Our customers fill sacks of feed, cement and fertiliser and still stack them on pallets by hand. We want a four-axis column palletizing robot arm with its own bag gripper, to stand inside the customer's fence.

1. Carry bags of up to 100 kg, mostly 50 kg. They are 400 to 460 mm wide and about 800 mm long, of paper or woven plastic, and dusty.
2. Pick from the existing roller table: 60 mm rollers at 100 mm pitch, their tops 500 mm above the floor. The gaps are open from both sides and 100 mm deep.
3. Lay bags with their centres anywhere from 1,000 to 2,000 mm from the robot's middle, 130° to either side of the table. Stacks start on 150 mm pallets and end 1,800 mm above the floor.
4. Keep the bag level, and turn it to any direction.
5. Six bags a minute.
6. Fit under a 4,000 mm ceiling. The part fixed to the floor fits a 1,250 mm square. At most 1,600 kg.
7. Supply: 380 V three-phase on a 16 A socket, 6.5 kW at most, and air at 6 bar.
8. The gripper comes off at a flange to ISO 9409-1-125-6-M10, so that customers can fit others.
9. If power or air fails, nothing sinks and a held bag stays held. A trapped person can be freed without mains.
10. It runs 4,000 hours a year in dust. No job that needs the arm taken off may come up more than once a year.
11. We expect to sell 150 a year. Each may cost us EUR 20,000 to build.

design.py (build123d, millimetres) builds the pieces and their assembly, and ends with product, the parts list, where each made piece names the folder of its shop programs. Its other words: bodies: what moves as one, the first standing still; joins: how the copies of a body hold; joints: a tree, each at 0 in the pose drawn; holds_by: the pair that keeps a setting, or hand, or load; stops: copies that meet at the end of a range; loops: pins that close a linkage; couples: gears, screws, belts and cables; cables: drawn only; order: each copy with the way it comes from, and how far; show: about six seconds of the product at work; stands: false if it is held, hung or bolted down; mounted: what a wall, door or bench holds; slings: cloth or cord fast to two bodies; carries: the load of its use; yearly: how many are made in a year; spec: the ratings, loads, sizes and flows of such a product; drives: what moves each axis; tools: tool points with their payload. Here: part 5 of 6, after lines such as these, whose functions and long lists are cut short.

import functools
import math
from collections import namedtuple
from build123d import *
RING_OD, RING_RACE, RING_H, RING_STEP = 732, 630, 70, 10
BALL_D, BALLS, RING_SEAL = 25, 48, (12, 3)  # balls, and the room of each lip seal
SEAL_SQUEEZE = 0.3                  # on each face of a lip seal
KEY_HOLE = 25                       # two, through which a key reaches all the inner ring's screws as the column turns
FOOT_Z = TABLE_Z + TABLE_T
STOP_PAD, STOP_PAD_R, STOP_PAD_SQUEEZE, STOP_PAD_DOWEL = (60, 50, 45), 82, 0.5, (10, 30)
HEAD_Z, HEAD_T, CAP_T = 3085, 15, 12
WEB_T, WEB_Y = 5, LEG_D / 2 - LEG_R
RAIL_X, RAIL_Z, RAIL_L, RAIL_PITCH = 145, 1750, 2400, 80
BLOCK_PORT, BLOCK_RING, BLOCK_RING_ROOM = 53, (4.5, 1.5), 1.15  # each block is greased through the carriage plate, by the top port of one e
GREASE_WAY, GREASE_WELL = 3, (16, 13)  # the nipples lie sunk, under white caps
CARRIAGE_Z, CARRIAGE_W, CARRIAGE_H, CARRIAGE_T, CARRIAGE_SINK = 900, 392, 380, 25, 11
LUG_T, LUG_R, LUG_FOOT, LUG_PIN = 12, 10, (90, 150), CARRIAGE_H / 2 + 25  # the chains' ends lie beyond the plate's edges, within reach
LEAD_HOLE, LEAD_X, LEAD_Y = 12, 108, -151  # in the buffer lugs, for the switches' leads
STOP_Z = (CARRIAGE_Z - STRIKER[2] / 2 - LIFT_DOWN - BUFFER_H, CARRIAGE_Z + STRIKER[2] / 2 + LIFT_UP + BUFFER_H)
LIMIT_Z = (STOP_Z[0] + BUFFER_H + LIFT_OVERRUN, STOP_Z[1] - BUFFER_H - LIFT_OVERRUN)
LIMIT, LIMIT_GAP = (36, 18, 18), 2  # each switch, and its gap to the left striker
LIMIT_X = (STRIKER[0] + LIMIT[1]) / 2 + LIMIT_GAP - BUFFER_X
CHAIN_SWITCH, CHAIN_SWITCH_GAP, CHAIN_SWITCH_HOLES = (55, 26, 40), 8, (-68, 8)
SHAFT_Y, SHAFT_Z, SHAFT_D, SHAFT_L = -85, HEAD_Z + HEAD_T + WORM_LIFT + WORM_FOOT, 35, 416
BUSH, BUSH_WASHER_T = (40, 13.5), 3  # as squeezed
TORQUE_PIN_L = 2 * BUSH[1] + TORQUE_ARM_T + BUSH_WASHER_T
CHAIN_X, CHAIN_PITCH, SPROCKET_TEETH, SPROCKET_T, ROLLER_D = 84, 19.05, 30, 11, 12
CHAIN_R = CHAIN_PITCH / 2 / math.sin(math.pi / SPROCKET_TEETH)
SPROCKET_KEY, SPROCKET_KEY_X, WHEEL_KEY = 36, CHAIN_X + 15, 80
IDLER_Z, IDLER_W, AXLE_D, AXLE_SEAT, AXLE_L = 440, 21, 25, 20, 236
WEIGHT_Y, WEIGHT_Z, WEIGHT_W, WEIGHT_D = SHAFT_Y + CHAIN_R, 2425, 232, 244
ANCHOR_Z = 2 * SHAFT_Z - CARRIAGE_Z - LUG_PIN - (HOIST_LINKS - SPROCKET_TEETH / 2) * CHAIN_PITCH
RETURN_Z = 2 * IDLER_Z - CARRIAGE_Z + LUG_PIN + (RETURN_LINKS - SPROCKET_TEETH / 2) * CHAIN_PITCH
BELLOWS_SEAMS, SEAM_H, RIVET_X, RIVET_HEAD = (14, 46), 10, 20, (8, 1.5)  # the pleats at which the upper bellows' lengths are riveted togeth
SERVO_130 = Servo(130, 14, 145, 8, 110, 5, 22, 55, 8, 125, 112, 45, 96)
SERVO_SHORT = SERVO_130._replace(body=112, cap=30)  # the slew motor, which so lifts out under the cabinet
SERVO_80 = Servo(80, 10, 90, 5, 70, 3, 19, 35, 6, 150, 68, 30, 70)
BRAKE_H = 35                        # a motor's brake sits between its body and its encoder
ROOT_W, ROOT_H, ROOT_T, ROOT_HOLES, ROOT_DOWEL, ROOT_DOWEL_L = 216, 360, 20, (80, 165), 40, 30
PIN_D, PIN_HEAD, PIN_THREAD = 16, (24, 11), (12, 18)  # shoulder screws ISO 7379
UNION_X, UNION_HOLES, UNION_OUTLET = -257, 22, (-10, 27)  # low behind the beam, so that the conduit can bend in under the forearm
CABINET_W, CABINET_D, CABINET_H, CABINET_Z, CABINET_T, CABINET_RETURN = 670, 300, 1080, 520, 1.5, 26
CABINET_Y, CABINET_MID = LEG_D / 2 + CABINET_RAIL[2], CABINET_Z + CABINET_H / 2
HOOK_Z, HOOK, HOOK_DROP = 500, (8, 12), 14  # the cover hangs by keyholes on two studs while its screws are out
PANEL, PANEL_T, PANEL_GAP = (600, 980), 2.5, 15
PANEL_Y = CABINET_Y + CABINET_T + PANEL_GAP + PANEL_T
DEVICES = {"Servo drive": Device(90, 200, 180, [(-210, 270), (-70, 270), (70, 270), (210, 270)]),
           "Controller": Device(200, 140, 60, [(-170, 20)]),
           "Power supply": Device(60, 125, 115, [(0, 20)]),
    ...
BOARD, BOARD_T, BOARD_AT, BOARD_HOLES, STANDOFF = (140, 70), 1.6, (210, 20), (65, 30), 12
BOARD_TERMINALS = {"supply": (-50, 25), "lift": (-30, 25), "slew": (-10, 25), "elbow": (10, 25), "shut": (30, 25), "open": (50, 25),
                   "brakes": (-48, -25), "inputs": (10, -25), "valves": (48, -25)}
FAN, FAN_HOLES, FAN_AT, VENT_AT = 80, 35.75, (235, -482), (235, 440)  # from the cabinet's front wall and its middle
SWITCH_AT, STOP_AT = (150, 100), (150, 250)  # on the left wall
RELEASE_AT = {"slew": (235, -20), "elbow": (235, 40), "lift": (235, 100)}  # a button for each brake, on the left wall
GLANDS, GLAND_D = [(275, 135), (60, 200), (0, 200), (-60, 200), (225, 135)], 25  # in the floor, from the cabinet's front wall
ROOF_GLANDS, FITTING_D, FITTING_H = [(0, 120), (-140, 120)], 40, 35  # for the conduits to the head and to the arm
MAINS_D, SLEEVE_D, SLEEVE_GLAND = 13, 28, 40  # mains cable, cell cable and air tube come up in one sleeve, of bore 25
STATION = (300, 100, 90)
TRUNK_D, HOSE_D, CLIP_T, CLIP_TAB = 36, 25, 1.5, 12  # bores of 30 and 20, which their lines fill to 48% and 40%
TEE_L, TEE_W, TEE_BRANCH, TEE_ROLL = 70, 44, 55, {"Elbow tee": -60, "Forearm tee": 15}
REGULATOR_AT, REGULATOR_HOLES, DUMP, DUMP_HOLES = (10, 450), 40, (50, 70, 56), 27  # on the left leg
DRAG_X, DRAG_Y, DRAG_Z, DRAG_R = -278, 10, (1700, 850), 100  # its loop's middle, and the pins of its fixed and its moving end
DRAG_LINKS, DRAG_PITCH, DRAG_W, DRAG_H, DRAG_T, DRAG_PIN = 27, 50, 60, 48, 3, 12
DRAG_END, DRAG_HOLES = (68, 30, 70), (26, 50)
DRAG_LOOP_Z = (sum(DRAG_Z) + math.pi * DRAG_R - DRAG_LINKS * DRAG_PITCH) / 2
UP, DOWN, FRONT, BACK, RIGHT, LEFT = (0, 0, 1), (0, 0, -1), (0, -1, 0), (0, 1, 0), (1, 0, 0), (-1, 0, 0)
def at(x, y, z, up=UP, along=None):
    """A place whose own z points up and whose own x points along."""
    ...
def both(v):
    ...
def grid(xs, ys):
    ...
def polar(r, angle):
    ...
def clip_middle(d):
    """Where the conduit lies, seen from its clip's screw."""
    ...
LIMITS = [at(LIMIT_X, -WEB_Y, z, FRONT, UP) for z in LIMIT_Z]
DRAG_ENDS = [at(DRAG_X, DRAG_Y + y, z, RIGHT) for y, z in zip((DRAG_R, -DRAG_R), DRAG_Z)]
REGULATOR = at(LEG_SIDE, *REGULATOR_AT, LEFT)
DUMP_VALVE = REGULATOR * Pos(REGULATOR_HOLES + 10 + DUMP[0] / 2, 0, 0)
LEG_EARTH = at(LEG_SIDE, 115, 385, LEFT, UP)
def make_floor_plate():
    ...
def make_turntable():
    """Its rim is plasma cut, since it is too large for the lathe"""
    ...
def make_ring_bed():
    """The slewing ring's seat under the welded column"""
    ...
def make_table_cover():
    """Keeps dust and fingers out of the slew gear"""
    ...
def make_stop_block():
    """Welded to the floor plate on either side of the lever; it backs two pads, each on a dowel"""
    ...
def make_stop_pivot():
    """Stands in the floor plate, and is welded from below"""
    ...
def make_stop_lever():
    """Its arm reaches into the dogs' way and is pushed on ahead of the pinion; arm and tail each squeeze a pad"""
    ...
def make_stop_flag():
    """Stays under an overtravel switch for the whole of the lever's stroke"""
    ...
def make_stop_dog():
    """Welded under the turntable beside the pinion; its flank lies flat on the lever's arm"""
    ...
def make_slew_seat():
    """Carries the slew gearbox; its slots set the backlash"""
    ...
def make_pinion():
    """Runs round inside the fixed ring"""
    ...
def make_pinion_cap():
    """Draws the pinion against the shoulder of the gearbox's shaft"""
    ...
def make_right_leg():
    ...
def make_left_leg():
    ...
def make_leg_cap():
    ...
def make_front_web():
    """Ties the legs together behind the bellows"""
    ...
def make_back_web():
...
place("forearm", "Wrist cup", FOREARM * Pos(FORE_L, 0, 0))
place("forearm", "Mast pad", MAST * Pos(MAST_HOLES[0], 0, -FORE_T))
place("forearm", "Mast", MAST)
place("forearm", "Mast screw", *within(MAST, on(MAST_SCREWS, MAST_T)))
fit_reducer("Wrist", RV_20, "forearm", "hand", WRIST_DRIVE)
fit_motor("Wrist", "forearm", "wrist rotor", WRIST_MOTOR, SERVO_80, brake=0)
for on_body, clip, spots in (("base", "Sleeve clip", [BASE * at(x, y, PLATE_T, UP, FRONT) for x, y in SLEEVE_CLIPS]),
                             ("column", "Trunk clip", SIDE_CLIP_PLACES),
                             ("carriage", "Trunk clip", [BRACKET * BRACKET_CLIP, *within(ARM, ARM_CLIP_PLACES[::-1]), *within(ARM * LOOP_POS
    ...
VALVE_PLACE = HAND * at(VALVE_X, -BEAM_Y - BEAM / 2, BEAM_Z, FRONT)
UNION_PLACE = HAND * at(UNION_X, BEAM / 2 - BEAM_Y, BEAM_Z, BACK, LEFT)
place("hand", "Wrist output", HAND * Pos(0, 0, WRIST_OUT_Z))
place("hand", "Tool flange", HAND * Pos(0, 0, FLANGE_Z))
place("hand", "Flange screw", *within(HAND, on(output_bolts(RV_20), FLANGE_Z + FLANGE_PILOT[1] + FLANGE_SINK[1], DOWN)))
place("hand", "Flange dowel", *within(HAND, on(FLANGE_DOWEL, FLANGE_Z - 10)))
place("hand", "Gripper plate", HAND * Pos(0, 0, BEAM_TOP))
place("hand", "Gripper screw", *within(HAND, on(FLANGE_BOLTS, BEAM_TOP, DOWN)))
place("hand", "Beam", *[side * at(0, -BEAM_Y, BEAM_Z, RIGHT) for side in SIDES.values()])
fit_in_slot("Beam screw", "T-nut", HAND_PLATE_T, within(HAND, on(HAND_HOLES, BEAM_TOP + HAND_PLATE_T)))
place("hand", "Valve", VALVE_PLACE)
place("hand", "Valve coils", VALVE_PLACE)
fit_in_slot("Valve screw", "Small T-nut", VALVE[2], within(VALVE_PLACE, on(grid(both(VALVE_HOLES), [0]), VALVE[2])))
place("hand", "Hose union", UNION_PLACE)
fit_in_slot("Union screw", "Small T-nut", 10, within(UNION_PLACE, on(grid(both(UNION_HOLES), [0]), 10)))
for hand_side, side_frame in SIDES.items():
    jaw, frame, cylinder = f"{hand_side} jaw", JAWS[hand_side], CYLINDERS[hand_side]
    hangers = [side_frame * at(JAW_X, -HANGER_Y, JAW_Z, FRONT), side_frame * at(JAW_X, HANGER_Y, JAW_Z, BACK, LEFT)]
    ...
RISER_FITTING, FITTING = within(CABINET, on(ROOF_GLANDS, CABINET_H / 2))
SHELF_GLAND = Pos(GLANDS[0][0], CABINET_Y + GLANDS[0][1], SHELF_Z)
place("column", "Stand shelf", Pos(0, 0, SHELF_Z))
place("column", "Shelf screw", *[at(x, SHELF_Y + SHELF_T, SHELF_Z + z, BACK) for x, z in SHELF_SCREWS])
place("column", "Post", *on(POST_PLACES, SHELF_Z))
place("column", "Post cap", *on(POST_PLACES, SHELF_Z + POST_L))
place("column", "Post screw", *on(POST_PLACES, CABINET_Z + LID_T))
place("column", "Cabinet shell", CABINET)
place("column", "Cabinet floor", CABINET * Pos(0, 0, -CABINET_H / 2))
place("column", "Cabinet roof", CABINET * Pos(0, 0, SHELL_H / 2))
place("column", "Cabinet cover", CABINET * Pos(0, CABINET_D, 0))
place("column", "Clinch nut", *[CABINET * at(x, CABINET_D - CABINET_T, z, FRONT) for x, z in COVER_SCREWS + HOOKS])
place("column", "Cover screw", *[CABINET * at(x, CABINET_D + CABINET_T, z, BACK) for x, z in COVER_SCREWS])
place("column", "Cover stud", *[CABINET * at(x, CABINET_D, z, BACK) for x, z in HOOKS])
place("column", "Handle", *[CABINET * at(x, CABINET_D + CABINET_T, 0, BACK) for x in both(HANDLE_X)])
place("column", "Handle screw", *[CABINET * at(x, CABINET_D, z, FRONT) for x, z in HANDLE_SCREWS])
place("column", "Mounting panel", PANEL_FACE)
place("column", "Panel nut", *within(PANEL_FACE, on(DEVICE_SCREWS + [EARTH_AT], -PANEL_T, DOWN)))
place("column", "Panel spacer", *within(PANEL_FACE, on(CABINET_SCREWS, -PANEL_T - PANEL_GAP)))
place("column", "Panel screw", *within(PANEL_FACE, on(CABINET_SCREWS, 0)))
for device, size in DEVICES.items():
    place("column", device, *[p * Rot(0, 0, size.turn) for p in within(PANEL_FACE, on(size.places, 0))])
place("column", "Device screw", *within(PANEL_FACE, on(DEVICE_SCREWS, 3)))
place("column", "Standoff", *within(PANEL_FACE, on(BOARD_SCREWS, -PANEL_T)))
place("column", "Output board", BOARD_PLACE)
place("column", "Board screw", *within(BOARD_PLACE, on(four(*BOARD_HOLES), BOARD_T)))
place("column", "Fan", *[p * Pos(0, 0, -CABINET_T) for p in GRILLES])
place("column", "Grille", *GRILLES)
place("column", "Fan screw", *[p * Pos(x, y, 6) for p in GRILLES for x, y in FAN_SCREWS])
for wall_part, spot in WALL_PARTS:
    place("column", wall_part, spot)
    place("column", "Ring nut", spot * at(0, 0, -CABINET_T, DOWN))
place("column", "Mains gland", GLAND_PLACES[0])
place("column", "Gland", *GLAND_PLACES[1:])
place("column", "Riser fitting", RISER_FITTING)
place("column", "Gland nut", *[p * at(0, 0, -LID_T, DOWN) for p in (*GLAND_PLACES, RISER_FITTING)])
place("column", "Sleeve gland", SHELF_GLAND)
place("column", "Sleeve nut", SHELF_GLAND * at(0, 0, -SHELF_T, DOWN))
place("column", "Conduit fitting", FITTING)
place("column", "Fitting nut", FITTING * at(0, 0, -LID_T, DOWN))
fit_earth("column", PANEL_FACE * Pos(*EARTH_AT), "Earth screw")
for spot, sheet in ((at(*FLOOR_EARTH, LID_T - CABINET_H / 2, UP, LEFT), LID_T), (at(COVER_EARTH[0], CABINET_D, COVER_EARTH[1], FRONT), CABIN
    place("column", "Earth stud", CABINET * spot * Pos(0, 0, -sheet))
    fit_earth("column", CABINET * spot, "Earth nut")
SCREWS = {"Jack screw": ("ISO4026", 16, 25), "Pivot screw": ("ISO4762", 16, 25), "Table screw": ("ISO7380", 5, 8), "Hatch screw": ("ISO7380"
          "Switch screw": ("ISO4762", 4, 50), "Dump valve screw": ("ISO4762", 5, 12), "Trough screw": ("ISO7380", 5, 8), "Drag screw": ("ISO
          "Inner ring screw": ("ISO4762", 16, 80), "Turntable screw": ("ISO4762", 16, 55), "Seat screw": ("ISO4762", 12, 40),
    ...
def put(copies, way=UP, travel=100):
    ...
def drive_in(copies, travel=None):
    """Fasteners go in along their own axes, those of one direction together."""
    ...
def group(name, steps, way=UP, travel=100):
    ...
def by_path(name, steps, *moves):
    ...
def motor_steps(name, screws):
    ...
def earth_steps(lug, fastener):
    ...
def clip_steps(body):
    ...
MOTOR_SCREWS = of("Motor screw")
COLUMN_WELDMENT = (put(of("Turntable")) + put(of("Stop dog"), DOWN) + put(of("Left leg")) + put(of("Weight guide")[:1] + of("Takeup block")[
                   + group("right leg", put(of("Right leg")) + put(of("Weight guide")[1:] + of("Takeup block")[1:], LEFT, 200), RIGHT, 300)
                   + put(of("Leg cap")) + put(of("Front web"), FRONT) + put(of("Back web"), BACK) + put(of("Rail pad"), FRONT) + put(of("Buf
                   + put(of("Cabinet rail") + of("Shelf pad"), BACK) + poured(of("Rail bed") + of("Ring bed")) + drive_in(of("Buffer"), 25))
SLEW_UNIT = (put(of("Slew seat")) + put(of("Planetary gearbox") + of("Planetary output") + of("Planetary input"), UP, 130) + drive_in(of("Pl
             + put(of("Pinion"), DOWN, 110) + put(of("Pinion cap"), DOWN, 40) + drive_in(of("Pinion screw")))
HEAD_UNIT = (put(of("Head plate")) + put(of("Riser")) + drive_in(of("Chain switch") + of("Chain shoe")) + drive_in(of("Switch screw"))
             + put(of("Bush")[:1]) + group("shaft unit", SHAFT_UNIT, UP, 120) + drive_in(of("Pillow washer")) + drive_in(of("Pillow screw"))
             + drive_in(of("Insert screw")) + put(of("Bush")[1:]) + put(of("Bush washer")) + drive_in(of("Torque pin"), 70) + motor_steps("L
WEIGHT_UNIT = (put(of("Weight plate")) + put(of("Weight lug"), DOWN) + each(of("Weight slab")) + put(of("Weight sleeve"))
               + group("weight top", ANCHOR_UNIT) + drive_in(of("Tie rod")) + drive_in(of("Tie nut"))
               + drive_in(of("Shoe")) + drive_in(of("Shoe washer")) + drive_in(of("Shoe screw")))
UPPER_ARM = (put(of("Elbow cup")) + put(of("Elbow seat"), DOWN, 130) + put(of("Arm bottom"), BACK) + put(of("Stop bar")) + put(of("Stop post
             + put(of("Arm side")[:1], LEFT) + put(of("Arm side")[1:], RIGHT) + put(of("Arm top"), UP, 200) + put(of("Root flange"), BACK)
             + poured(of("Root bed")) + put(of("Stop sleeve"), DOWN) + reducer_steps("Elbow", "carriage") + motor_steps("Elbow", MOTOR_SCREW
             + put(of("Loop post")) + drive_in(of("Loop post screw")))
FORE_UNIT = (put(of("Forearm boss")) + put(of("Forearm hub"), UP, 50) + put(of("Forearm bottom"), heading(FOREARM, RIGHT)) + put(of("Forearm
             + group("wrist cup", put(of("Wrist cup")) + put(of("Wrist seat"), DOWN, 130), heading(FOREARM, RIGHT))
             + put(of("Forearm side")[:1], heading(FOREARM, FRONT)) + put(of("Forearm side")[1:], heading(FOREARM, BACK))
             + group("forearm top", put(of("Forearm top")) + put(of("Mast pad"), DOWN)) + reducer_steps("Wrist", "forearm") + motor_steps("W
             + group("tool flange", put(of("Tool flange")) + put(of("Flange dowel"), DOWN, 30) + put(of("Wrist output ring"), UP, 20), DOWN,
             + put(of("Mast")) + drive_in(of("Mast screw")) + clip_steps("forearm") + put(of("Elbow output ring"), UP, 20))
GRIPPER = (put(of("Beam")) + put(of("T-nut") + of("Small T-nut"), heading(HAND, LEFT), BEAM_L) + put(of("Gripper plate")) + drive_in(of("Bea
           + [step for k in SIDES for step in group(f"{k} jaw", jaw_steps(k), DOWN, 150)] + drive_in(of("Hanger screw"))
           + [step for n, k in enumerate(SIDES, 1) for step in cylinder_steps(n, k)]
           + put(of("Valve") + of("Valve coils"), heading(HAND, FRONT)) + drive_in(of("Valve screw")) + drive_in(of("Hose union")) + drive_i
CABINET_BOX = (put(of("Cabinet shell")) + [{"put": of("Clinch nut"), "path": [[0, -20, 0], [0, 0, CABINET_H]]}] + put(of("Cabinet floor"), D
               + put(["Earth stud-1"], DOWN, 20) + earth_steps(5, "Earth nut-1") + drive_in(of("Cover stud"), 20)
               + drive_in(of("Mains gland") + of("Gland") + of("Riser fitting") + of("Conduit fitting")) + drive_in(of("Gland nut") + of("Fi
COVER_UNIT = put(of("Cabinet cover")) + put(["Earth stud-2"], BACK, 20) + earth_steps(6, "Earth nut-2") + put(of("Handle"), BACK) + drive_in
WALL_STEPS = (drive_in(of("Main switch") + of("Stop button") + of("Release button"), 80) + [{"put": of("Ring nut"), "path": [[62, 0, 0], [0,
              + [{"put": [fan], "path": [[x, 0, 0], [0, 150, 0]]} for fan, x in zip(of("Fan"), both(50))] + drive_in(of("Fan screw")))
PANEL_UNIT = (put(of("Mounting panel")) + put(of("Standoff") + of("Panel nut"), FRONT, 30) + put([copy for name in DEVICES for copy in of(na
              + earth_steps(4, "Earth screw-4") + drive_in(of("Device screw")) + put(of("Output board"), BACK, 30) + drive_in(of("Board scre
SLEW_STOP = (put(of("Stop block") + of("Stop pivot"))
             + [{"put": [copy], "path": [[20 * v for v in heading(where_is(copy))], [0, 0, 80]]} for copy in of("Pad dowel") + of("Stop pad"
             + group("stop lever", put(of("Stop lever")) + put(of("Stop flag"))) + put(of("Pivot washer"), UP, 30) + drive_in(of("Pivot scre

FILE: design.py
ORDER = (put(of("Floor plate")) + SLEW_STOP + drive_in(of("Jack screw"))
         + put(of("Inner ring") + of("Outer ring") + of("Slew balls") + of("Slew seal")) + drive_in(of("Inner ring screw")) + drive_in(of("Grease nipple", "column"))
         + group("column", COLUMN_WELDMENT) + drive_in(of("Turntable screw")) + drive_in(of("Home switch") + of("Overtravel switch"), 70)
         + put(of("Blanking plug"), UP, 30) + [{"put": of("Table cover"), "path": [[0, 0, 30], [0, -300, 0]]}] + drive_in(of("Table screw"))
         + by_path("slew drive", SLEW_UNIT, (0, 0, 125), (0, 400, 0)) + put(of("Seat washer"), UP, 30) + drive_in(of("Seat screw"))
         + motor_steps("Slew", MOTOR_SCREWS[:4])
         + by_path("idlers", put(of("Idler axle")) + put(["Idler-1", "Idler race-1"], LEFT, 70) + put(["Idler-2", "Idler race-2"], RIGHT, 70), (0, 0, 28), (0, -250, 0))
         + drive_in(of("Takeup screw")) + put(of("Rail"), FRONT) + drive_in(of("Rail screw")) + put(of("Guide block"), UP, RAIL_L)
         + put(of("Block ring"), FRONT, 20) + put(of("Limit switch"), FRONT) + drive_in(of("Limit screw"))
         + group("carriage", put(of("Carriage plate")) + put(of("Chain lug") + of("Striker"), BACK) + put(of("Root dowel"), FRONT, 40), FRONT)
         + drive_in(of("Block screw")) + drive_in(of("Block nipple")) + drive_in(of("Grease cap"))
         + group("counterweight", WEIGHT_UNIT, UP, 780) + group("head", HEAD_UNIT) + drive_in(of("Head screw"))
         + [{"put": of(name), "in_place": "threaded"} for name in ("Hoist chain", "Return chain", "Connecting link")]
         + put(of("Hatch cover"), BACK) + drive_in(of("Hatch screw")) + put(of("Lower bellows") + of("Upper bellows"), FRONT)
         + put(of("Guard")[::2], FRONT) + put(of("Guard")[1::2], FRONT) + put(of("Cover end"), FRONT, 120) + drive_in(of("Guard screw"), 100)
         + group("cable bracket", put(of("Cable bracket")) + put(of("Drag arm"), BACK), FRONT, 220) + drive_in(of("Bracket screw"))
         + put(of("Cable trough"), BACK) + drive_in(of("Trough screw")) + put(of("Drag end"), UP, 60) + drive_in(of("Drag screw"))
         + group("upper arm", UPPER_ARM, FRONT) + drive_in(of("Root screw")) + clip_steps("carriage")
         + group("forearm", FORE_UNIT, DOWN) + drive_in(of("Hub screw"), 170) + put(of("Boss cover"), DOWN) + drive_in(of("Boss screw"))
         + group("gripper", GRIPPER, DOWN) + drive_in(of("Gripper screw")) + clip_steps("column") + put(of("Air regulator"), LEFT) + drive_in(of("Regulator screw"))
         + put(of("Dump valve"), LEFT) + drive_in(of("Dump valve screw")) + earth_steps(1, "Earth screw-1")
         + group("stand", put(of("Stand shelf")) + put(of("Post")) + put(of("Post cap")) + drive_in(of("Sleeve gland")) + drive_in(of("Sleeve nut")), BACK, 300) + drive_in(of("Shelf screw"))
         + group("cabinet", CABINET_BOX, UP, 40) + drive_in(of("Post screw")) + put(of("Panel spacer"), BACK, 320) + group("panel", PANEL_UNIT, BACK, 320)
         + drive_in(of("Panel screw")) + WALL_STEPS + by_path("cover", COVER_UNIT, (0, 0, HOOK_DROP), (0, 100, 0))
         + drive_in(of("Cover screw")) + clip_steps("base") + put(of("Operator station") + of("Mains plug") + of("Air plug")))


# ---------------------------------------------------------------- cables, hoses and the chains' straight runs

def aimed(*stops):
    """Stops (body, point) or (body, point, direction); where no direction is given it follows the neighbours."""
    spots = [Vector(stop[1]) for stop in stops]
    chords = [(b - a).normalized() for a, b in zip(spots, spots[1:])]
    ways = [chords[0], *(a + b for a, b in zip(chords, chords[1:])), chords[-1]]
    return [(stop[0], spot, (Vector(stop[2]) if len(stop) > 2 else way).normalized()) for stop, spot, way in zip(stops, spots, ways)]


def run(d, finish, *stops):
    return {"d": d, "finish": finish, "through": [[body, [round(v, 1) for v in spot], [round(v, 3) for v in way]] for body, spot, way in aimed(*stops)]}


def free(body, *spots):
    return [(body, spot) for spot in spots]


def laid(body, d, corners):
    """Straight from corner to corner, with bends of 3.5 diameters."""
    spots = [Vector(p) for p in corners]
    ways = [(b - a).normalized() for a, b in zip(spots, spots[1:])]
    stops = [(body, spots[0], ways[0])]
    for spot, before, after in zip(spots[1:], ways, ways[1:]):
        back = 3.5 * d * math.tan(math.radians(before.get_angle(after) / 2))
        stops += [(body, spot - before * back, before), (body, spot + after * back, after)]
    stops.append((body, spots[-1], ways[-1]))
    return [stop for stop, following in zip(stops, stops[1:]) if (following[1] - stop[1]).length > 2] + stops[-1:]


def lead(d, finish, *corners, body="column"):
    return run(d, finish, *laid(body, d, corners))


def inside(stops, u, v):
    """A line that keeps its seat in a conduit, u and v from the middle."""
    stops = aimed(*stops)
    seats, before = [], stops[0][2]
    across = before.cross(Vector(LEFT)).cross(before).normalized()
    for body, spot, way in stops:
        across -= (before + way) * (across.dot(way) / (1 + before.dot(way)))
        seats.append((body, spot + across * u + across.cross(way) * v, way))
        before = way
    return seats


def clipped(name, d, k, way):
    body, clip = COPIES[name][k]
    return body, point(clip, *clip_middle(d)), heading(clip, way)


def plugged(body, socket):
    return body, point(socket), heading(socket, DOWN)


def branched(name):
    """Into a Y-piece along the trunk, and out of its branch."""
    body, tee = COPIES[name][0]
    mouth = tee * tee_branch(TEE_ROLL[name])
    return [(body, point(tee * Pos(0, 15, 0), *clip_middle(TRUNK_D)), heading(tee, FRONT)), (body, point(mouth, z=-25), heading(mouth)), (body, point(mouth), heading(mouth))]


def sockets(name, servo):
    """For power, encoder and brake."""
    motor = places(f"{name} motor")[0]
    return motor * power_socket(servo), places(f"{name} encoder")[0] * encoder_socket(servo), motor * at(servo.size / 2, -33, servo.body + BRAKE_H / 2, RIGHT)


def panel(*spots):
    return [point(PANEL_FACE, *spot) for spot in spots]


def hand(*spots):
    return [point(HAND, *spot) for spot in spots]


def terminal(name, k, side, x=0):
    """On the mounting panel: a unit's upper (1) or lower (-1) terminal row."""
    size = DEVICES[name]
    return size.places[k][0] + x, size.places[k][1] + side * size.h / 2, size.d - 26


def board_terminal(name):
    x, y = BOARD_TERMINALS[name]
    return BOARD_AT[0] + x, BOARD_AT[1] + y, STANDOFF - PANEL_T + BOARD_T + 3


def wall_terminal(where, inset, side):
    return CABINET_W / 2 - inset, where[1] + 10 * side, CABINET_Y + where[0] - PANEL_Y


def release_terminal(name, side):
    """On a release button's back: from the output board (1), and on to the brake (-1)."""
    return wall_terminal(RELEASE_AT[name], 50, side / 2)


def link(d, finish, start, lane, end):
    """Up or down to a lane between the units, along it, and on to the other terminal."""
    return lead(d, finish, *panel(start, (start[0], lane, start[2]), (end[0], lane, end[2]), end))


def gland(k, x=0, z=0):
    """On the mounting panel: a point short of a gland in the floor or the roof, and one at its mouth."""
    (across, back), way = (GLANDS + ROOF_GLANDS)[k], 1 if k >= len(GLANDS) else -1
    return [(x - across, way * (CABINET_H / 2 + y), CABINET_Y + back - PANEL_Y + z) for y in (-55, 28)]


def upward(d, k, spot, *corners):
    """From a terminal on the mounting panel up into a gland of the roof."""
    return laid("column", d, panel(*corners, (corners[-1][0], 430, corners[-1][2]), *gland(k, *spot)))


def from_below(d, finish, outside, k, x, z, end):
    """From a place on the column, up through a floor gland to a terminal."""
    inner, mouth = panel(*gland(k, x, z))
    return lead(d, finish, *outside, (*mouth[:2], outside[-1][2]), inner, *panel((end[0], -340, end[2] + 60), (end[0], end[1] - 70, end[2] + 60), (end[0], end[1] - 35, end[2]), end))


POWER, SIGNAL, LOW_VOLTAGE, EARTH, AIR, CONDUIT = "black rubber", "#1c1c1e plastic", "blue plastic", "#7aa82a plastic", "#dcd8c8 plastic", "#2b2b2e plastic"
SLEW_PLUGS, ELBOW_PLUGS = sockets("Slew", SERVO_SHORT), sockets("Elbow", SERVO_130)
LIFT_PLUGS, WRIST_PLUGS = sockets("Lift", SERVO_130), sockets("Wrist", SERVO_80)
DRIVE, STRIP, LOGIC, SUPPLY, RELAY = "Servo drive", "Terminal strip", "Controller", "Power supply", "Safety relay"
RESISTOR, BATTERY = "Braking resistor", "Release battery"
MAINS_GLAND, SLEW_GLAND, SENSOR_GLAND, AIR_GLAND, CELL_GLAND, HEAD_GLAND, ARM_GLAND = range(len(GLANDS + ROOF_GLANDS))

# Mains, cell cable and air come in one sleeve: clipped to the floor plate, in a loop on the floor that follows the slew, and up through the stand
SLEEVE = aimed(("column", point(SHELF_GLAND, z=28), DOWN), ("column", point(SHELF_GLAND, z=-20), DOWN),
               *free("column", (292, 325, 223), (356, 328, 115), (451, 311, 50), (602, 297, 38)),
               *free("base", (702, 398, 18), (610, 560, 15), (400, 650, 15), (180, 760, 15), (-8, 862, 15), (-121, 780, 18), (-161, 576, 39)),
               clipped("Sleeve clip", SLEEVE_D, 0, FRONT), clipped("Sleeve clip", SLEEVE_D, 1, FRONT), *free("base", (-412, 545, 41), (-480, 615, 34)))
STATION_GLANDS = [("base", point(STATION_PLACE, -STATION[0] / 2 - 20, y, 20), heading(STATION_PLACE, RIGHT)) for y in both(20)]


def into_sleeve(k, x, d, seat, *corners):
    """From the terminal strip down through a gland of the floor, and along the sleeve."""
    start = terminal(STRIP, 0, -1, x)
    return [*laid("column", d, panel(start, (start[0], -330, start[2]), *gland(k))), *free("column", *corners), *inside(SLEEVE, *seat)]

SUPPLY_LINES = [
    run(SLEEVE_D, POWER, *SLEEVE),
    run(MAINS_D, POWER, *into_sleeve(MAINS_GLAND, -80, MAINS_D, (-5.3, 0)), STATION_GLANDS[0]),
    run(9, SIGNAL, *into_sleeve(CELL_GLAND, -55, 9, (5.3, 4.8), (247, 313, 435)), STATION_GLANDS[1]),
    run(MAINS_D, POWER, ("base", point(STATION_PLACE, STATION[0] / 2 + 20, 0, 20), heading(STATION_PLACE, RIGHT)), ("base", point(PLUG), heading(PLUG, RIGHT))),
    run(8, AIR, *laid("column", 8, [point(REGULATOR, -32, 0, 36), point(REGULATOR, -85, 0, 36), (-305, -75, 385), (-305, 320, 385), (190, 320, 385)]),
        ("column", (240, 320, 410), RIGHT), *inside(SLEEVE, 5, -5), ("base", (-590, 700, 10)), ("base", point(AIR_PLUG), heading(AIR_PLUG, RIGHT)))]

# Corrugated conduits, their free ends shut by shrink boots. The trunk follows the lift in the energy chain, and drops from over the elbow's axis to the forearm
# in a free loop of 675, where the ends of the elbow's range take 600 with bends of three diameters. The gripper's has a belly for half a turn each way
DRAG_LOOP = [("column", (DRAG_X, DRAG_Y + y, DRAG_LOOP_Z + z), (0, z, -y)) for y, z in (polar(DRAG_R, -a) for a in range(0, 181, 45))]
IN_DRAG_CHAIN = [("column", point(DRAG_ENDS[0], y=DRAG_END[2]), DOWN), *DRAG_LOOP, ("carriage", point(DRAG_ENDS[1], y=DRAG_END[2]), UP)]
TO_ARM = aimed(("column", point(FITTING, z=FITTING_H), UP), ("column", (-140, 300, 2050), UP), ("column", (-215, 222, 2200), (-0.75, -0.66, 0)), ("column", (-268, 120, 2130)),
               clipped("Trunk clip", TRUNK_D, 1, FRONT), clipped("Trunk clip", TRUNK_D, 0, FRONT), *IN_DRAG_CHAIN,
               *free("carriage", (-320, -95, 1015), (-400, -140, 1055), (-402, -230, 1050)), clipped("Trunk clip", TRUNK_D, 2, BACK), ("carriage", (-110, -274, 1068)),
               clipped("Trunk clip", TRUNK_D, 3, FRONT), clipped("Trunk clip", TRUNK_D, 4, FRONT))
ROUND_ELBOW = aimed(clipped("Elbow tee", TRUNK_D, 0, FRONT), ("carriage", (0, -935, 938), FRONT), ("carriage", (0, -1040, 1011), (0, -0.36, 0.93)),
                    clipped("Trunk clip", TRUNK_D, 5, BACK), clipped("Trunk clip", TRUNK_D, 6, BACK),
                    ("carriage", (-56, -1291, 1071), (-0.77, -0.56, -0.31)), ("carriage", (-152, -1314, 996), (-0.53, 0.16, -0.83)),
                    ("forearm", (-162, -1280, 877), (0.38, 0.2, -0.9)), ("forearm", (-78, -1295, 788), (0.75, -0.5, -0.43)),
                    clipped("Trunk clip", TRUNK_D, 7, FRONT), clipped("Trunk clip", TRUNK_D, 8, FRONT))
TRUNK = TO_ARM + ROUND_ELBOW + aimed(clipped("Forearm tee", TRUNK_D, 0, FRONT), clipped("Trunk clip", TRUNK_D, 9, FRONT), ("forearm", (-61, -2045, 765)))
HOSE = aimed(branched("Forearm tee")[-1], *free("forearm", (-13, -2035, 870), (-8, -2049, 945), (-40, -2066, 1030), (-61, -2097, 1061)),
             clipped("Hose clip", HOSE_D, 3, FRONT), clipped("Hose clip", HOSE_D, 4, FRONT), *free("forearm", (-73, -2331, 1027), (8, -2413, 914)), *free("hand", (-9, -2586, 769), (-145, -2522, 635)),
             ("hand", point(UNION_PLACE, 0, *UNION_OUTLET), DOWN))
RISER_CONDUIT = aimed(("column", point(RISER_FITTING, z=28), UP), *[clipped("Hose clip", HOSE_D, k, BACK) for k in range(3)], ("column", (-130, 208, HEAD_Z), UP),
                      ("column", (-75, 150, 3250)), ("column", (-60, 70, 3290), FRONT))
ELBOW_BRANCH = aimed(branched("Elbow tee")[-1], ("carriage", (-58, -965, 963)), ("carriage", (-68, -1010, 962), FRONT))
CONDUITS = [run(TRUNK_D, CONDUIT, *TRUNK), *[run(HOSE_D, CONDUIT, *way) for way in (HOSE, RISER_CONDUIT, ELBOW_BRANCH)]]


def to_head(d, seat, *corners):
    return upward(d, HEAD_GLAND, seat, *corners) + inside(RISER_CONDUIT, *seat)[1:]


def to_wrist(d, seat, *corners):
    return upward(d, ARM_GLAND, seat, *corners) + inside(TRUNK, *seat)[1:]


def through_tee(trunk, tee, branch, seat, branch_seat):
    entry, fork, _ = branched(tee)
    return inside([*trunk, entry], *seat)[1:] + inside([fork, *branch], *branch_seat)


def to_elbow(d, seat, branch_seat, *corners):
    return upward(d, ARM_GLAND, seat, *corners) + through_tee(TO_ARM, "Elbow tee", ELBOW_BRANCH, seat, branch_seat)


def to_hand(seat, branch_seat):
    return through_tee(TO_ARM + ROUND_ELBOW, "Forearm tee", HOSE, seat, branch_seat)


# From each drive, and from each release button, to the motors' sockets
MOTOR_LEADS = [
    run(9, POWER, *to_head(9, (-4, 0), terminal(DRIVE, 1, 1, -7)),
        *free("column", (-66, 10, 3318), (-118, -110, 3370), (-143, -140, 3510), (-110, -158, 3594), (-79, -175, 3531)), plugged("column", LIFT_PLUGS[0])),
    run(6, SIGNAL, *to_head(6, (4, 3), terminal(DRIVE, 1, 1, 7)), *free("column", (-58, 12, 3322), (-90, -60, 3400), (-92, -85, 3490)), plugged("column", LIFT_PLUGS[1])),
    run(5, SIGNAL, *to_head(5, (4, -4), release_terminal("lift", -1), (250, 95, 216), (160, 95, 150), (0, 95, 140)),
        *free("column", (-52, 10, 3316), (-100, -95, 3385), (-105, -125, 3470)), plugged("column", LIFT_PLUGS[2])),
    run(9, POWER, *to_elbow(9, (-9, 0), (-4.5, 0), terminal(DRIVE, 2, 1, -7)), *free("carriage", (-78, -1075, 990), (-80, -1145, 1022)), plugged("carriage", ELBOW_PLUGS[0])),
    run(6, SIGNAL, *to_elbow(6, (-5, -9), (4, 3.5), terminal(DRIVE, 2, 1, 7)),
        ("carriage", (-45, -1038, 952), (1, 0, -0.3)), *free("carriage", (20, -1042, 940), (75, -1080, 958), (100, -1145, 1018)), plugged("carriage", ELBOW_PLUGS[1])),
    run(5, SIGNAL, *to_elbow(5, (2, -1.5), (4, -3.5), release_terminal("elbow", -1), (255, 35, 216), (142, 35, 135)),
        *free("carriage", (-95, -1070, 965), (-98, -1125, 985)), plugged("carriage", ELBOW_PLUGS[2])),
    run(8, POWER, *to_wrist(8, (3, -9), terminal(DRIVE, 3, 1, -7)), *free("forearm", (-105, -2100, 768), (-140, -2180, 810), (-132, -2245, 870)), plugged("forearm", WRIST_PLUGS[0])),
    run(6, SIGNAL, *to_wrist(6, (10, -3), terminal(DRIVE, 3, 1, 7)), *free("forearm", (-20, -2090, 768), (8, -2145, 795), (-5, -2180, 848)), plugged("forearm", WRIST_PLUGS[1])),
    lead(9, POWER, *panel(terminal(DRIVE, 0, -1, -30), (-240, -380, 154), *gland(SLEW_GLAND, -4)[:1]), (64, 380, 452), point(SLEW_PLUGS[0], z=53), point(SLEW_PLUGS[0])),
    lead(6, SIGNAL, *panel(terminal(DRIVE, 0, -1, -15), (-225, -380, 154), *gland(SLEW_GLAND, 4, 3)[:1]), (56, 383, 468), (-100, 270, 468), (-105, 150, 446), point(SLEW_PLUGS[1], z=40), point(SLEW_PLUGS[1])),
    lead(5, SIGNAL, *panel(release_terminal("slew", -1), (255, -25, 216), (255, -400, 110), *gland(SLEW_GLAND, 4, -4)[:1]),
         (56, 376, point(SLEW_PLUGS[2])[2]), point(SLEW_PLUGS[2], z=50), point(SLEW_PLUGS[2]))]


def drive_to_drive(d, finish, x, lane):
    return [link(d, finish, terminal(DRIVE, k, -1, x), lane, terminal(DRIVE, k + 1, -1, -x)) for k in range(3)]


CABINET_WIRING = [
    link(9, POWER, terminal(STRIP, 0, 1, 70), -135, wall_terminal(SWITCH_AT, 54, -1)),
    link(9, POWER, wall_terminal(SWITCH_AT, 42, -1), -110, terminal("Breaker", 0, 1)),
    link(9, POWER, terminal("Breaker", 0, -1), -310, terminal("Contactor", 0, -1)),
    link(9, POWER, terminal("Contactor", 0, 1, 5), -145, terminal("Contactor", 1, 1, -5)),
    lead(9, POWER, *panel(terminal("Contactor", 1, -1), (60, -310, 64), (-50, -310, 64), (-50, 110, 64), (45, 110, 154), terminal(DRIVE, 2, -1, -25))),
    *[link(9, POWER, terminal(DRIVE, k, 1, 30), 410, terminal(DRIVE, k + 1, 1, -30)) for k in range(3)],
    link(6, POWER, terminal("Breaker", 0, -1, 15), -335, terminal(SUPPLY, 0, -1)),
    link(4, LOW_VOLTAGE, terminal(SUPPLY, 0, 1, -20), 115, terminal(LOGIC, 0, 1, 80)),
    link(4, LOW_VOLTAGE, terminal(SUPPLY, 0, 1, 20), 108, terminal(RELAY, 0, 1, -6)),
    link(4, LOW_VOLTAGE, terminal(SUPPLY, 0, 1, 10), 118, board_terminal("supply")),
    link(4, LOW_VOLTAGE, terminal(SUPPLY, 0, 1, -10), 124, terminal(DRIVE, 1, -1)), *drive_to_drive(4, LOW_VOLTAGE, 40, 152),
    lead(4, LOW_VOLTAGE, *panel(terminal(SUPPLY, 0, 1), (0, 128, 89), (285, 128, 60), (285, 360, 60), (320, 360, 216), (320, VENT_AT[1] - FAN / 2, 216))),
    lead(4, LOW_VOLTAGE, *panel(terminal(SUPPLY, 0, -1, -15), (-15, -400, 89), (-320, -400, 216), (-320, FAN_AT[1] + FAN / 2, 216))),
    link(5, SIGNAL, wall_terminal(STOP_AT, 42, -1), 138, terminal(RELAY, 0, 1, 6)),
    link(5, SIGNAL, terminal(STRIP, 0, 1, -55), -112, terminal(RELAY, 0, -1, -18)),
    link(5, SIGNAL, terminal(STRIP, 0, 1, -65), -125, terminal(LOGIC, 0, -1, -90)),
    *[link(5, LOW_VOLTAGE, terminal(RELAY, 0, -1, x), -75, terminal("Contactor", k, 1, -12)) for k, x in ((0, -6), (1, 6))],
    link(4, SIGNAL, terminal(RELAY, 0, 1, 16), 104, terminal(DRIVE, 3, -1, 10)), *drive_to_drive(4, SIGNAL, 20, 138),
    link(4, SIGNAL, terminal(RELAY, 0, 1, -16), 134, terminal(LOGIC, 0, 1, 65)),
    link(5, SIGNAL, terminal(RELAY, 0, -1), -56, board_terminal("brakes")),
    link(4, SIGNAL, terminal(RELAY, 0, -1, 12), -66, board_terminal("valves")),
    link(5, SIGNAL, terminal(LOGIC, 0, 1, -60), 130, terminal(DRIVE, 0, -1, 10)), *drive_to_drive(5, SIGNAL, 33, 145),
    link(5, SIGNAL, terminal(LOGIC, 0, -1, 70), -88, board_terminal("inputs")),
    *[run(d, SIGNAL, *upward(d, ARM_GLAND, seat, start, (start[0], y, start[2]), (x, y, 100)), *to_hand(seat, hose_seat)) for d, start, y, x, seat, hose_seat in (
        (4, board_terminal("shut"), 92, 130, (-2.5, 0.5), (2.5, 5.5)), (4, board_terminal("open"), 84, 136, (6, 1.5), (2.5, -5.5)),
        (5, terminal(LOGIC, 0, 1, 50), 135, 146, (9, 6), (5, 0)))]]

# The braking resistor is on the drives' common bus. The 24 V for both contactors' coils passes its thermostat on the way to the safety relay's contacts
RESISTOR_X, RESISTOR_Y = DEVICES[RESISTOR].places[0]
RESISTOR_ENDS = [RESISTOR_X + x for x in both(DEVICES[RESISTOR].h / 2)]
RESISTOR_LEAD_Y, RESISTOR_LEAD_Z = 22, 8  # its leads leave beside the screws of its feet
RESISTOR_WIRING = [
    lead(6, POWER, *panel(terminal(DRIVE, 0, 1), *[(x, RESISTOR_Y - RESISTOR_LEAD_Y, z) for x, z in ((-210, 154), (-210, RESISTOR_LEAD_Z), (RESISTOR_ENDS[0], RESISTOR_LEAD_Z))])),
    *[lead(4, LOW_VOLTAGE, *panel((RESISTOR_ENDS[1], RESISTOR_Y + side, RESISTOR_LEAD_Z), (x, RESISTOR_Y + side, RESISTOR_LEAD_Z), (x, lane, RESISTOR_LEAD_Z),
                                  (end[0], lane, RESISTOR_LEAD_Z), (end[0], lane, end[2]), end))
      for side, x, lane, end in zip(both(RESISTOR_LEAD_Y), (265, 272), (146, 139), (terminal(SUPPLY, 0, 1, -26), terminal(RELAY, 0, 1)))]]

# Each brake's two leads pass its release button. While the button is held, it takes both off the output board and puts them on the battery
RELEASE_FEEDS = [[wall_terminal(spot, 30, side) for side in (-1, 1)] for spot in RELEASE_AT.values()]
RELEASE_WIRING = [
    *[lead(5, SIGNAL, *panel(start, (start[0], 66, start[2]), (start[0], 66, 130), (start[0], *end[1:]), end))
      for start, end in ((board_terminal(name), release_terminal(name, 1)) for name in RELEASE_AT)],
    link(4, LOW_VOLTAGE, terminal(SUPPLY, 0, -1, 15), -322, terminal(BATTERY, 0, 1, -35)),
    link(4, LOW_VOLTAGE, terminal(BATTERY, 0, 1, 35), -322, RELEASE_FEEDS[0][0]),
    *[lead(4, LOW_VOLTAGE, *panel(lower[1], upper[0])) for lower, upper in zip(RELEASE_FEEDS, RELEASE_FEEDS[1:])]]

# From the terminal strip's earth terminals to the panel, the cabinet, its cover, the column and both arms
LEG_LUG, ELBOW_LUG, WRIST_LUG, PANEL_LUG, FLOOR_LUG, COVER_LUG = ([(body, point(lug, 0, y, z)) for y, z in ((32, 22), (18, 5), (4, 2))] for body, lug in COPIES["Earth lug"])
EARTH_WIRES = [
    *[run(4, EARTH, *free("column", *panel(terminal(STRIP, 0, -1, x), *way)), *lug) for x, way, lug in (
        (60, [], PANEL_LUG), (20, [(-130, -300, 25), (-130, -470, 35)], FLOOR_LUG), (30, [(-120, -300, 40), (-120, -440, 150), (-128, -350, 215)], COVER_LUG))],
    from_below(4, EARTH, [LEG_LUG[2][1], point(LEG_EARTH, 0, 40, 8), point(LEG_EARTH, 0, 165, 8), (-66.5, 290, 435)], AIR_GLAND, 6.5, 0, terminal(STRIP, 0, -1, 45)),
    run(4, EARTH, *to_elbow(4, (-9, 8), (-1, -7), terminal(STRIP, 0, 1, 85), (-65, 95, 19), (-65, 120, 200), (150, 120, 200)),
        ("carriage", (-45, -1036, 942), (1, 0, -0.4)), *free("carriage", (20, -1038, 926), (75, -1095, 932), (92, -1160, 935), (88, -1215, 905)), *ELBOW_LUG),
    run(4, EARTH, *to_wrist(4, (9, -9), terminal(STRIP, 0, 1, 92), (-58, 95, 19), (-58, 126, 206), (156, 126, 206)),
        *free("forearm", (-30, -2110, 772), (-5, -2190, 768)), *WRIST_LUG)]


def to_back(lane):
    """Between the left leg and the slew motor, one lead over the other."""
    return [(-110, 110, 395 + 5 * lane), (-110, 330, 395 + 5 * lane)]


def under_weight(x, lane):
    """Down through the lower buffer lug, and back between the idlers' axle and the counterweight's lowest place."""
    return [(x, LEAD_Y, IDLER_Z + 40), (x, 60, IDLER_Z + 40), *to_back(lane)]


def chain_terminal(k, back=5, out=0):
    return point(places("Chain switch")[k], SWITCH_FRONT - back, 0, CHAIN_SWITCH[2] + out)


WEB_LEAD_Y = -WEB_Y - 3

COLUMN_SWITCHES = [
    *[[point(switch, z=8), point(switch, z=z), (-110, y, FOOT_Z + z), (-110, 110, FOOT_Z + z), *to_back(lane)]
      for lane, (switch, z, y) in enumerate(zip(places("Home switch") + places("Overtravel switch"), (40, 46, 52), (-60, 70, 70)))],
    [point(LIMITS[0], -LIMIT[0] / 2, LIMIT_X + 2.5, -LEAD_Y - WEB_Y), *under_weight(-2.5, 3)],
    [point(LIMITS[1], -LIMIT[0] / 2, 0, 3), (LIMIT_X, WEB_LEAD_Y, LIMIT_Z[0] + 80), *[(LIMIT_X + 12, WEB_LEAD_Y, LIMIT_Z[0] + z) for z in (40, -30)],
     (2.5, LEAD_Y, STOP_Z[0] + 25), *under_weight(2.5, 4)],
    *[[chain_terminal(k), chain_terminal(k, out=30), (x, LEAD_Y, STOP_Z[1] + 80), *under_weight(x, 5 + k)] for k, x in enumerate(both(LEAD_X))],
    [point(REGULATOR, 26, 14, 20), point(REGULATOR, 44, 14, 20), point(REGULATOR, 44, 78, 20), (-260, 300, 372), (-40, 300, 420)],
    [point(DUMP_VALVE, -6, -45, 40), point(DUMP_VALVE, 85, -45, 40), (-280, 295, 480), (-40, 295, 474)]]
SENSOR_TERMINALS = [*(terminal(LOGIC, 0, -1, x) for x in range(-20, 60, 10)), terminal(RELAY, 0, -1, 18)]
OVER_THE_BEAM = [(-272, -90, 512), (-292, -92, 530), (-293, -100, 572), (-272, -130, 578)]  # from the hose union
SENSOR_LEADS = [
    *[from_below(4, SIGNAL, way, SENSOR_GLAND, *spot, end) for way, spot, end in zip(COLUMN_SWITCHES, grid((-4.2, 0, 4.2), (-4.2, 0, 4.2)), SENSOR_TERMINALS)],
    run(4, SIGNAL, *to_head(4, (0, -7), terminal(LOGIC, 0, 1, 35), (-135, 142, 34), (-14, 142, 100)),
        *free("column", (-66, 45, 3272), (-80, 38, 3215)), ("column", chain_terminal(2), DOWN)),
    lead(4, SIGNAL, chain_terminal(2, 25), chain_terminal(2, 25, 30), chain_terminal(3, 25, 30), chain_terminal(3, 25)),
    *[run(3, SIGNAL, *free("hand", *hand(*way)), (body, point(switch, x * 13, 0, 3), heading(switch, (-x, 0, 0)))) for (body, switch), x, way in zip(COPIES["Reed switch"], (-1, 1, 1, 1), (
        [*OVER_THE_BEAM, (-228, -140, 576), (-150, -160, 582), (-105, -165, 580), (-80, -168, 548)],
        [*OVER_THE_BEAM, (-228, -134, 576), (-150, -156, 582), (-100, -164, 578), (0, -165, 552), (42, -168, 532)],
        [(-252, -66, 505), (-252, -45, 530), (-252, -20, 576), (-255, 100, 576), (-150, 164, 574), (-20, 166, 550)],
        [(-262, -66, 505), (-262, -45, 530), (-262, -20, 576), (-262, 105, 576), (-160, 166, 574), (-75, 167, 535)]))],
    *[run(4, SIGNAL, *free("hand", *hand(*OVER_THE_BEAM, (x, -165, 595))), ("hand", point(HAND, x, -182, 581), DOWN)) for x in (-238, -228)]]

AIR_LINES = [
    run(10, AIR, ("column", point(REGULATOR, 32, 0, 36)), ("column", point(DUMP_VALVE, -DUMP[0] / 2 - 6, 0, 36))),
    run(10, AIR, *laid("column", 10, [point(DUMP_VALVE, DUMP[0] / 2 + 6, 0, 36), (-276, 305, 450), (-57.5, 305, 450), (-57.5, 380, 450),
                                      *panel(gland(AIR_GLAND, -2.5)[0], (140, -300, 215), (140, 400, 215), *gland(ARM_GLAND, 0, 9))]), *to_hand((0, 9), (-4, 0))),
    run(8, AIR, *free("hand", *hand((-272, -78, 500), (-304, -80, 522), (-306, -98, 582), (-298, -152, 596), (-278, -175, 578)))),
    *[run(8, AIR, *laid("hand", 8, [point(VALVE_PLACE * outlet), *hand(*way)]), (f"{k} cylinder", point(CYLINDERS[k] * CYLINDER_PORTS[port], z=-5), heading(HAND, end)))
      for outlet, k, port, end, way in zip(VALVE_PORTS, ("left", "left", "right", "right"), (1, 0, 1, 0), (RIGHT, (0.8, 0.6, 0), (0.8, -0.6, -0.2), RIGHT), (
          [(-283, -182, 466), (-288, 90, 466), (-288, 90, 586), (-200, 208, 586), (-140, 208, 578)],
          [(-283, -168, 478), (-275, 82, 478), (-275, 82, 588), (-190, 170, 588), (15, 170, 588)],
          [(-261, -182, 470), (-208, -78, 480), (-208, -78, 590), (-140, -170, 590), (-20, -170, 586)],
          [(-261, -168, 482), (-222, -84, 482), (-222, -84, 590), (-160, -208, 590), (-125, -208, 590)]))]]


def chain_run(x, wheel, wheel_z, way, carriage_pin, weight_pin):
    """From a connecting link on the carriage, round a wheel, to one on the counterweight; way is up (1) or down (-1)."""
    front = SHAFT_Y - CHAIN_R
    return run(ROLLER_D, "blackened steel", ("carriage", (x, front, carriage_pin + way * CHAIN_PITCH), (0, 0, way)), ("column", (x, front, wheel_z), (0, 0, way)),
               (wheel, (x, SHAFT_Y, wheel_z + way * CHAIN_R), BACK), ("column", (x, WEIGHT_Y, wheel_z), (0, 0, -way)),
               ("weight", (x, WEIGHT_Y, weight_pin + way * CHAIN_PITCH), (0, 0, -way)))


# The roller chains between their connecting links, and the energy chain between its end brackets: they change their shape with the lift
CHAIN_RUNS = [*[chain_run(x, "drive shaft", SHAFT_Z, 1, CARRIAGE_Z + LUG_PIN, ANCHOR_Z) for x in both(CHAIN_X)],
              *[chain_run(x, f"{k} idler", IDLER_Z, -1, CARRIAGE_Z - LUG_PIN, RETURN_Z) for x, k in zip(both(CHAIN_X), ("left", "right"))],
              run(DRAG_H, "black plastic", ("column", point(DRAG_ENDS[0], y=DRAG_END[1]), DOWN), *DRAG_LOOP, ("carriage", point(DRAG_ENDS[1], y=DRAG_END[1]), UP))]
CABLES = CHAIN_RUNS + SUPPLY_LINES + CONDUITS + MOTOR_LEADS + CABINET_WIRING + RESISTOR_WIRING + RELEASE_WIRING + EARTH_WIRES + SENSOR_LEADS + AIR_LINES


if __name__ == "__main__":
    assembly = Compound(children=[
        *[p * make_floor_plate() for p in places("Floor plate")],  # Floor plate
        *[p * make_screw(*SCREWS["Jack screw"]) for p in places("Jack screw")],  # Jack screw
        *[p * make_stop_block() for p in places("Stop block")],  # Stop block
        *[p * make_stop_pad() for p in places("Stop pad")],  # Stop pad
        *[p * make_dowel(*STOP_PAD_DOWEL) for p in places("Pad dowel")],  # Pad dowel
        *[p * make_stop_pivot() for p in places("Stop pivot")],  # Stop pivot
        *[p * make_washer(17, 50, 3) for p in places("Pivot washer")],  # Pivot washer
        *[p * make_screw(*SCREWS["Pivot screw"]) for p in places("Pivot screw")],  # Pivot screw
        *[p * make_stop_lever() for p in places("Stop lever")],  # Stop lever
        *[p * make_stop_flag() for p in places("Stop flag")],  # Stop flag
        *[p * make_inner_ring() for p in places("Inner ring")],  # Inner ring
        *[p * make_screw(*SCREWS["Inner ring screw"]) for p in places("Inner ring screw")],  # Inner ring screw
        *[p * make_operator_station() for p in places("Operator station")],  # Operator station
        *[p * make_plug() for p in places("Mains plug")],  # Mains plug
        *[p * make_air_plug() for p in places("Air plug")],  # Air plug
        *[p * make_outer_ring() for p in places("Outer ring")],  # Outer ring
        *[p * make_slew_balls() for p in places("Slew balls")],  # Slew balls
        *[p * make_washer(RING_RACE - RING_SEAL[0], RING_RACE + RING_SEAL[0], RING_SEAL[1] + 2 * SEAL_SQUEEZE) for p in places("Slew seal")],  # Slew seal
        *[p * make_grease_nipple() for p in places("Grease nipple")],  # Grease nipple
        *[p * make_turntable() for p in places("Turntable")],  # Turntable
        *[p * make_screw(*SCREWS["Turntable screw"]) for p in places("Turntable screw")],  # Turntable screw
        *[p * make_ring_bed() for p in places("Ring bed")],  # Ring bed
        *[p * make_stop_dog() for p in places("Stop dog")],  # Stop dog
        *[p * make_table_cover() for p in places("Table cover")],  # Table cover
        *[p * make_screw(*SCREWS["Table screw"]) for p in places("Table screw")],  # Table screw
        *[p * make_blanking_plug(KEY_HOLE, 2, 10) for p in places("Blanking plug")],  # Blanking plug
        *[p * make_home_switch() for p in places("Home switch")],  # Home switch
        *[p * make_home_switch() for p in places("Overtravel switch")],  # Overtravel switch
        *[p * make_slew_seat() for p in places("Slew seat")],  # Slew seat
        *[p * make_washer(13, 24, 2.5) for p in places("Seat washer")],  # Seat washer
        *[p * make_screw(*SCREWS["Seat screw"]) for p in places("Seat screw")],  # Seat screw
        *[p * make_planetary_case() for p in places("Planetary gearbox")],  # Planetary gearbox
        *[p * make_screw(*SCREWS["Planetary screw"]) for p in places("Planetary screw")],  # Planetary screw
        *[p * make_planetary_output() for p in places("Planetary output")],  # Planetary output
        *[p * make_pinion() for p in places("Pinion")],  # Pinion
        *[p * make_pinion_cap() for p in places("Pinion cap")],  # Pinion cap
        *[p * make_screw(*SCREWS["Pinion screw"]) for p in places("Pinion screw")],  # Pinion screw
        *[p * make_planetary_input() for p in places("Planetary input")],  # Planetary input
        *[p * make_motor_case(SERVO_SHORT) for p in places("Slew motor")],  # Slew motor
        *[p * make_stator(SERVO_SHORT) for p in places("Slew stator")],  # Slew stator
        *[p * make_motor_rotor(SERVO_SHORT) for p in places("Slew rotor")],  # Slew rotor
        *[p * make_encoder(SERVO_SHORT) for p in places("Slew encoder")],  # Slew encoder
        *[p * make_brake() for p in places("Slew brake")],  # Slew brake
        *[p * make_screw(*SCREWS["Motor screw"]) for p in places("Motor screw")],  # Motor screw
        *[p * make_right_leg() for p in places("Right leg")],  # Right leg
        *[p * make_left_leg() for p in places("Left leg")],  # Left leg
        *[p * make_leg_cap() for p in places("Leg cap")],  # Leg cap
        *[p * make_front_web() for p in places("Front web")],  # Front web
        *[p * make_back_web() for p in places("Back web")],  # Back web
        *[p * make_hatch_cover() for p in places("Hatch cover")],  # Hatch cover
        *[p * make_screw(*SCREWS["Hatch screw"]) for p in places("Hatch screw")],  # Hatch screw
        *[p * make_rail_pad() for p in places("Rail pad")],  # Rail pad
        *[p * make_rail_bed() for p in places("Rail bed")],  # Rail bed
        *[p * make_weight_guide() for p in places("Weight guide")],  # Weight guide

        *[p * make_takeup_block() for p in places("Takeup block")],  # Takeup block
        *[p * make_buffer_lug() for p in places("Buffer lug")],  # Buffer lug
        *[p * make_buffer() for p in places("Buffer")],  # Buffer
        *[p * make_cabinet_rail() for p in places("Cabinet rail")],  # Cabinet rail
        *[p * make_shelf_pad() for p in places("Shelf pad")],  # Shelf pad
        *[p * make_rail() for p in places("Rail")],  # Rail
        *[p * make_screw(*SCREWS["Rail screw"]) for p in places("Rail screw")],  # Rail screw
        *[p * make_limit_switch() for p in places("Limit switch")],  # Limit switch
        *[p * make_screw(*SCREWS["Limit screw"]) for p in places("Limit screw")],  # Limit screw
        *[p * make_chain_switch() for p in places("Chain switch")],  # Chain switch
        *[p * make_chain_shoe() for p in places("Chain shoe")],  # Chain shoe
        *[p * make_screw(*SCREWS["Switch screw"]) for p in places("Switch screw")],  # Switch screw
        *[p * make_guard() for p in places("Guard")],  # Guard
        *[p * make_cover_end() for p in places("Cover end")],  # Cover end
        *[p * make_screw(*SCREWS["Guard screw"]) for p in places("Guard screw")],  # Guard screw
        *[p * make_regulator() for p in places("Air regulator")],  # Air regulator
        *[p * make_screw(*SCREWS["Regulator screw"]) for p in places("Regulator screw")],  # Regulator screw
        *[p * make_dump_valve() for p in places("Dump valve")],  # Dump valve
        *[p * make_screw(*SCREWS["Dump valve screw"]) for p in places("Dump valve screw")],  # Dump valve screw
        *[p * make_cable_trough() for p in places("Cable trough")],  # Cable trough
        *[p * make_screw(*SCREWS["Trough screw"]) for p in places("Trough screw")],  # Trough screw
        *[p * make_drag_end() for p in places("Drag end")],  # Drag end
        *[p * make_screw(*SCREWS["Drag screw"]) for p in places("Drag screw")],  # Drag screw
        *[p * make_earth_lug() for p in places("Earth lug")],  # Earth lug
        *[p * make_washer(5.3, 10, 0.6) for p in places("Earth washer")],  # Earth washer
        *[p * make_screw(*SCREWS["Earth screw"]) for p in places("Earth screw")],  # Earth screw
        *[p * make_head_plate() for p in places("Head plate")],  # Head plate
        *[p * make_screw(*SCREWS["Head screw"]) for p in places("Head screw")],  # Head screw
        *[p * make_riser() for p in places("Riser")],  # Riser
        *[p * make_worm_case() for p in places("Worm gearbox")],  # Worm gearbox
        *[p * make_torque_arm() for p in places("Torque arm")],  # Torque arm
        *[p * make_screw(*SCREWS["Worm gearbox screw"]) for p in places("Worm gearbox screw")],  # Worm gearbox screw
        *[p * make_washer(PIN_D, *BUSH) for p in places("Bush")],  # Bush
        *[p * make_washer(PIN_D + 1, BUSH[0], BUSH_WASHER_T) for p in places("Bush washer")],  # Bush washer
        *[p * make_shoulder_screw(TORQUE_PIN_L) for p in places("Torque pin")],  # Torque pin
        *[p * make_pillow_block() for p in places("Pillow block")],  # Pillow block
        *[p * make_washer(13, 24, 2.5) for p in places("Pillow washer")],  # Pillow washer
        *[p * make_screw(*SCREWS["Pillow screw"]) for p in places("Pillow screw")],  # Pillow screw
        *[p * make_drive_shaft() for p in places("Drive shaft")],  # Drive shaft
        *[p * make_worm_wheel() for p in places("Worm wheel")],  # Worm wheel
        *[p * make_key(10, WHEEL_KEY) for p in places("Wheel key")],  # Wheel key
        *[p * make_key(10, SPROCKET_KEY) for p in places("Sprocket key")],  # Sprocket key
        *[p * make_sprocket() for p in places("Sprocket")],  # Sprocket
        *[p * make_shaft_spacer() for p in places("Shaft spacer")],  # Shaft spacer
        *[p * make_chain() for p in places("Hoist chain")],  # Hoist chain
        *[p * make_screw(*SCREWS["Sprocket screw"]) for p in places("Sprocket screw")],  # Sprocket screw
        *[p * make_pillow_insert() for p in places("Pillow insert")],  # Pillow insert
        *[p * make_screw(*SCREWS["Insert screw"]) for p in places("Insert screw")],  # Insert screw
        *[p * make_worm() for p in places("Worm")],  # Worm
        *[p * make_motor_case(SERVO_130) for p in places("Lift motor")],  # Lift motor
        *[p * make_stator(SERVO_130) for p in places("Lift stator")],  # Lift stator
        *[p * make_motor_rotor(SERVO_130) for p in places("Lift rotor")],  # Lift rotor
        *[p * make_encoder(SERVO_130) for p in places("Lift encoder")],  # Lift encoder
        *[p * make_brake() for p in places("Lift brake")],  # Lift brake
        *[p * make_idler_axle() for p in places("Idler axle")],  # Idler axle
        *[p * make_screw(*SCREWS["Takeup screw"]) for p in places("Takeup screw")],  # Takeup screw
        *[p * make_idler_race() for p in places("Idler race")],  # Idler race
        *[p * make_idler() for p in places("Idler")],  # Idler
        *[p * make_chain() for p in places("Return chain")],  # Return chain
        *[p * make_weight_slab() for p in places("Weight slab")],  # Weight slab
        *[p * make_weight_plate() for p in places("Weight plate")],  # Weight plate
        *[p * make_weight_lug() for p in places("Weight lug")],  # Weight lug
        *[p * make_weight_sleeve() for p in places("Weight sleeve")],  # Weight sleeve
        *[p * make_anchor_plate() for p in places("Anchor plate")],  # Anchor plate
        *[p * make_chain_anchor() for p in places("Chain anchor")],  # Chain anchor
        *[p * make_nut(12, 18, NUT_H) for p in places("Anchor nut")],  # Anchor nut
        *[p * make_connecting_link() for p in places("Connecting link")],  # Connecting link
        *[p * make_screw(*SCREWS["Tie rod"]) for p in places("Tie rod")],  # Tie rod
        *[p * make_tie_nut() for p in places("Tie nut")],  # Tie nut
        *[p * make_shoe() for p in places("Shoe")],  # Shoe
        *[p * make_washer(6.4, 12, 1.6) for p in places("Shoe washer")],  # Shoe washer
        *[p * make_screw(*SCREWS["Shoe screw"]) for p in places("Shoe screw")],  # Shoe screw
        *[p * make_guide_block() for p in places("Guide block")],  # Guide block
        *[p * make_oring(*BLOCK_RING) for p in places("Block ring")],  # Block ring
        *[p * make_block_nipple() for p in places("Block nipple")],  # Block nipple
        *[p * make_blanking_plug(GREASE_WELL[0], 1, 4) for p in places("Grease cap")],  # Grease cap
        *[p * make_carriage_plate() for p in places("Carriage plate")],  # Carriage plate
        *[p * make_screw(*SCREWS["Block screw"]) for p in places("Block screw")],  # Block screw
        *[p * make_chain_lug() for p in places("Chain lug")],  # Chain lug
        *[p * make_striker() for p in places("Striker")],  # Striker
        *[p * make_bellows(BELLOWS_L[0]) for p in places("Lower bellows")],  # Lower bellows
        *[p * make_bellows(BELLOWS_L[1], BELLOWS_SEAMS) for p in places("Upper bellows")],  # Upper bellows
        *[p * make_cable_bracket() for p in places("Cable bracket")],  # Cable bracket
        *[p * make_drag_arm() for p in places("Drag arm")],  # Drag arm
        *[p * make_screw(*SCREWS["Bracket screw"]) for p in places("Bracket screw")],  # Bracket screw
        *[p * make_dowel(10, ROOT_DOWEL_L) for p in places("Root dowel")],  # Root dowel
        *[p * make_root_bed() for p in places("Root bed")],  # Root bed
        *[p * make_root_flange() for p in places("Root flange")],  # Root flange
        *[p * make_screw(*SCREWS["Root screw"]) for p in places("Root screw")],  # Root screw
        *[p * make_arm_bottom() for p in places("Arm bottom")],  # Arm bottom
        *[p * make_arm_top() for p in places("Arm top")],  # Arm top
        *[p * make_arm_side() for p in places("Arm side")],  # Arm side
        *[p * make_arm_rib() for p in places("Arm rib")],  # Arm rib
        *[p * make_stop_bar() for p in places("Stop bar")],  # Stop bar
        *[p * make_stop_post() for p in places("Stop post")],  # Stop post
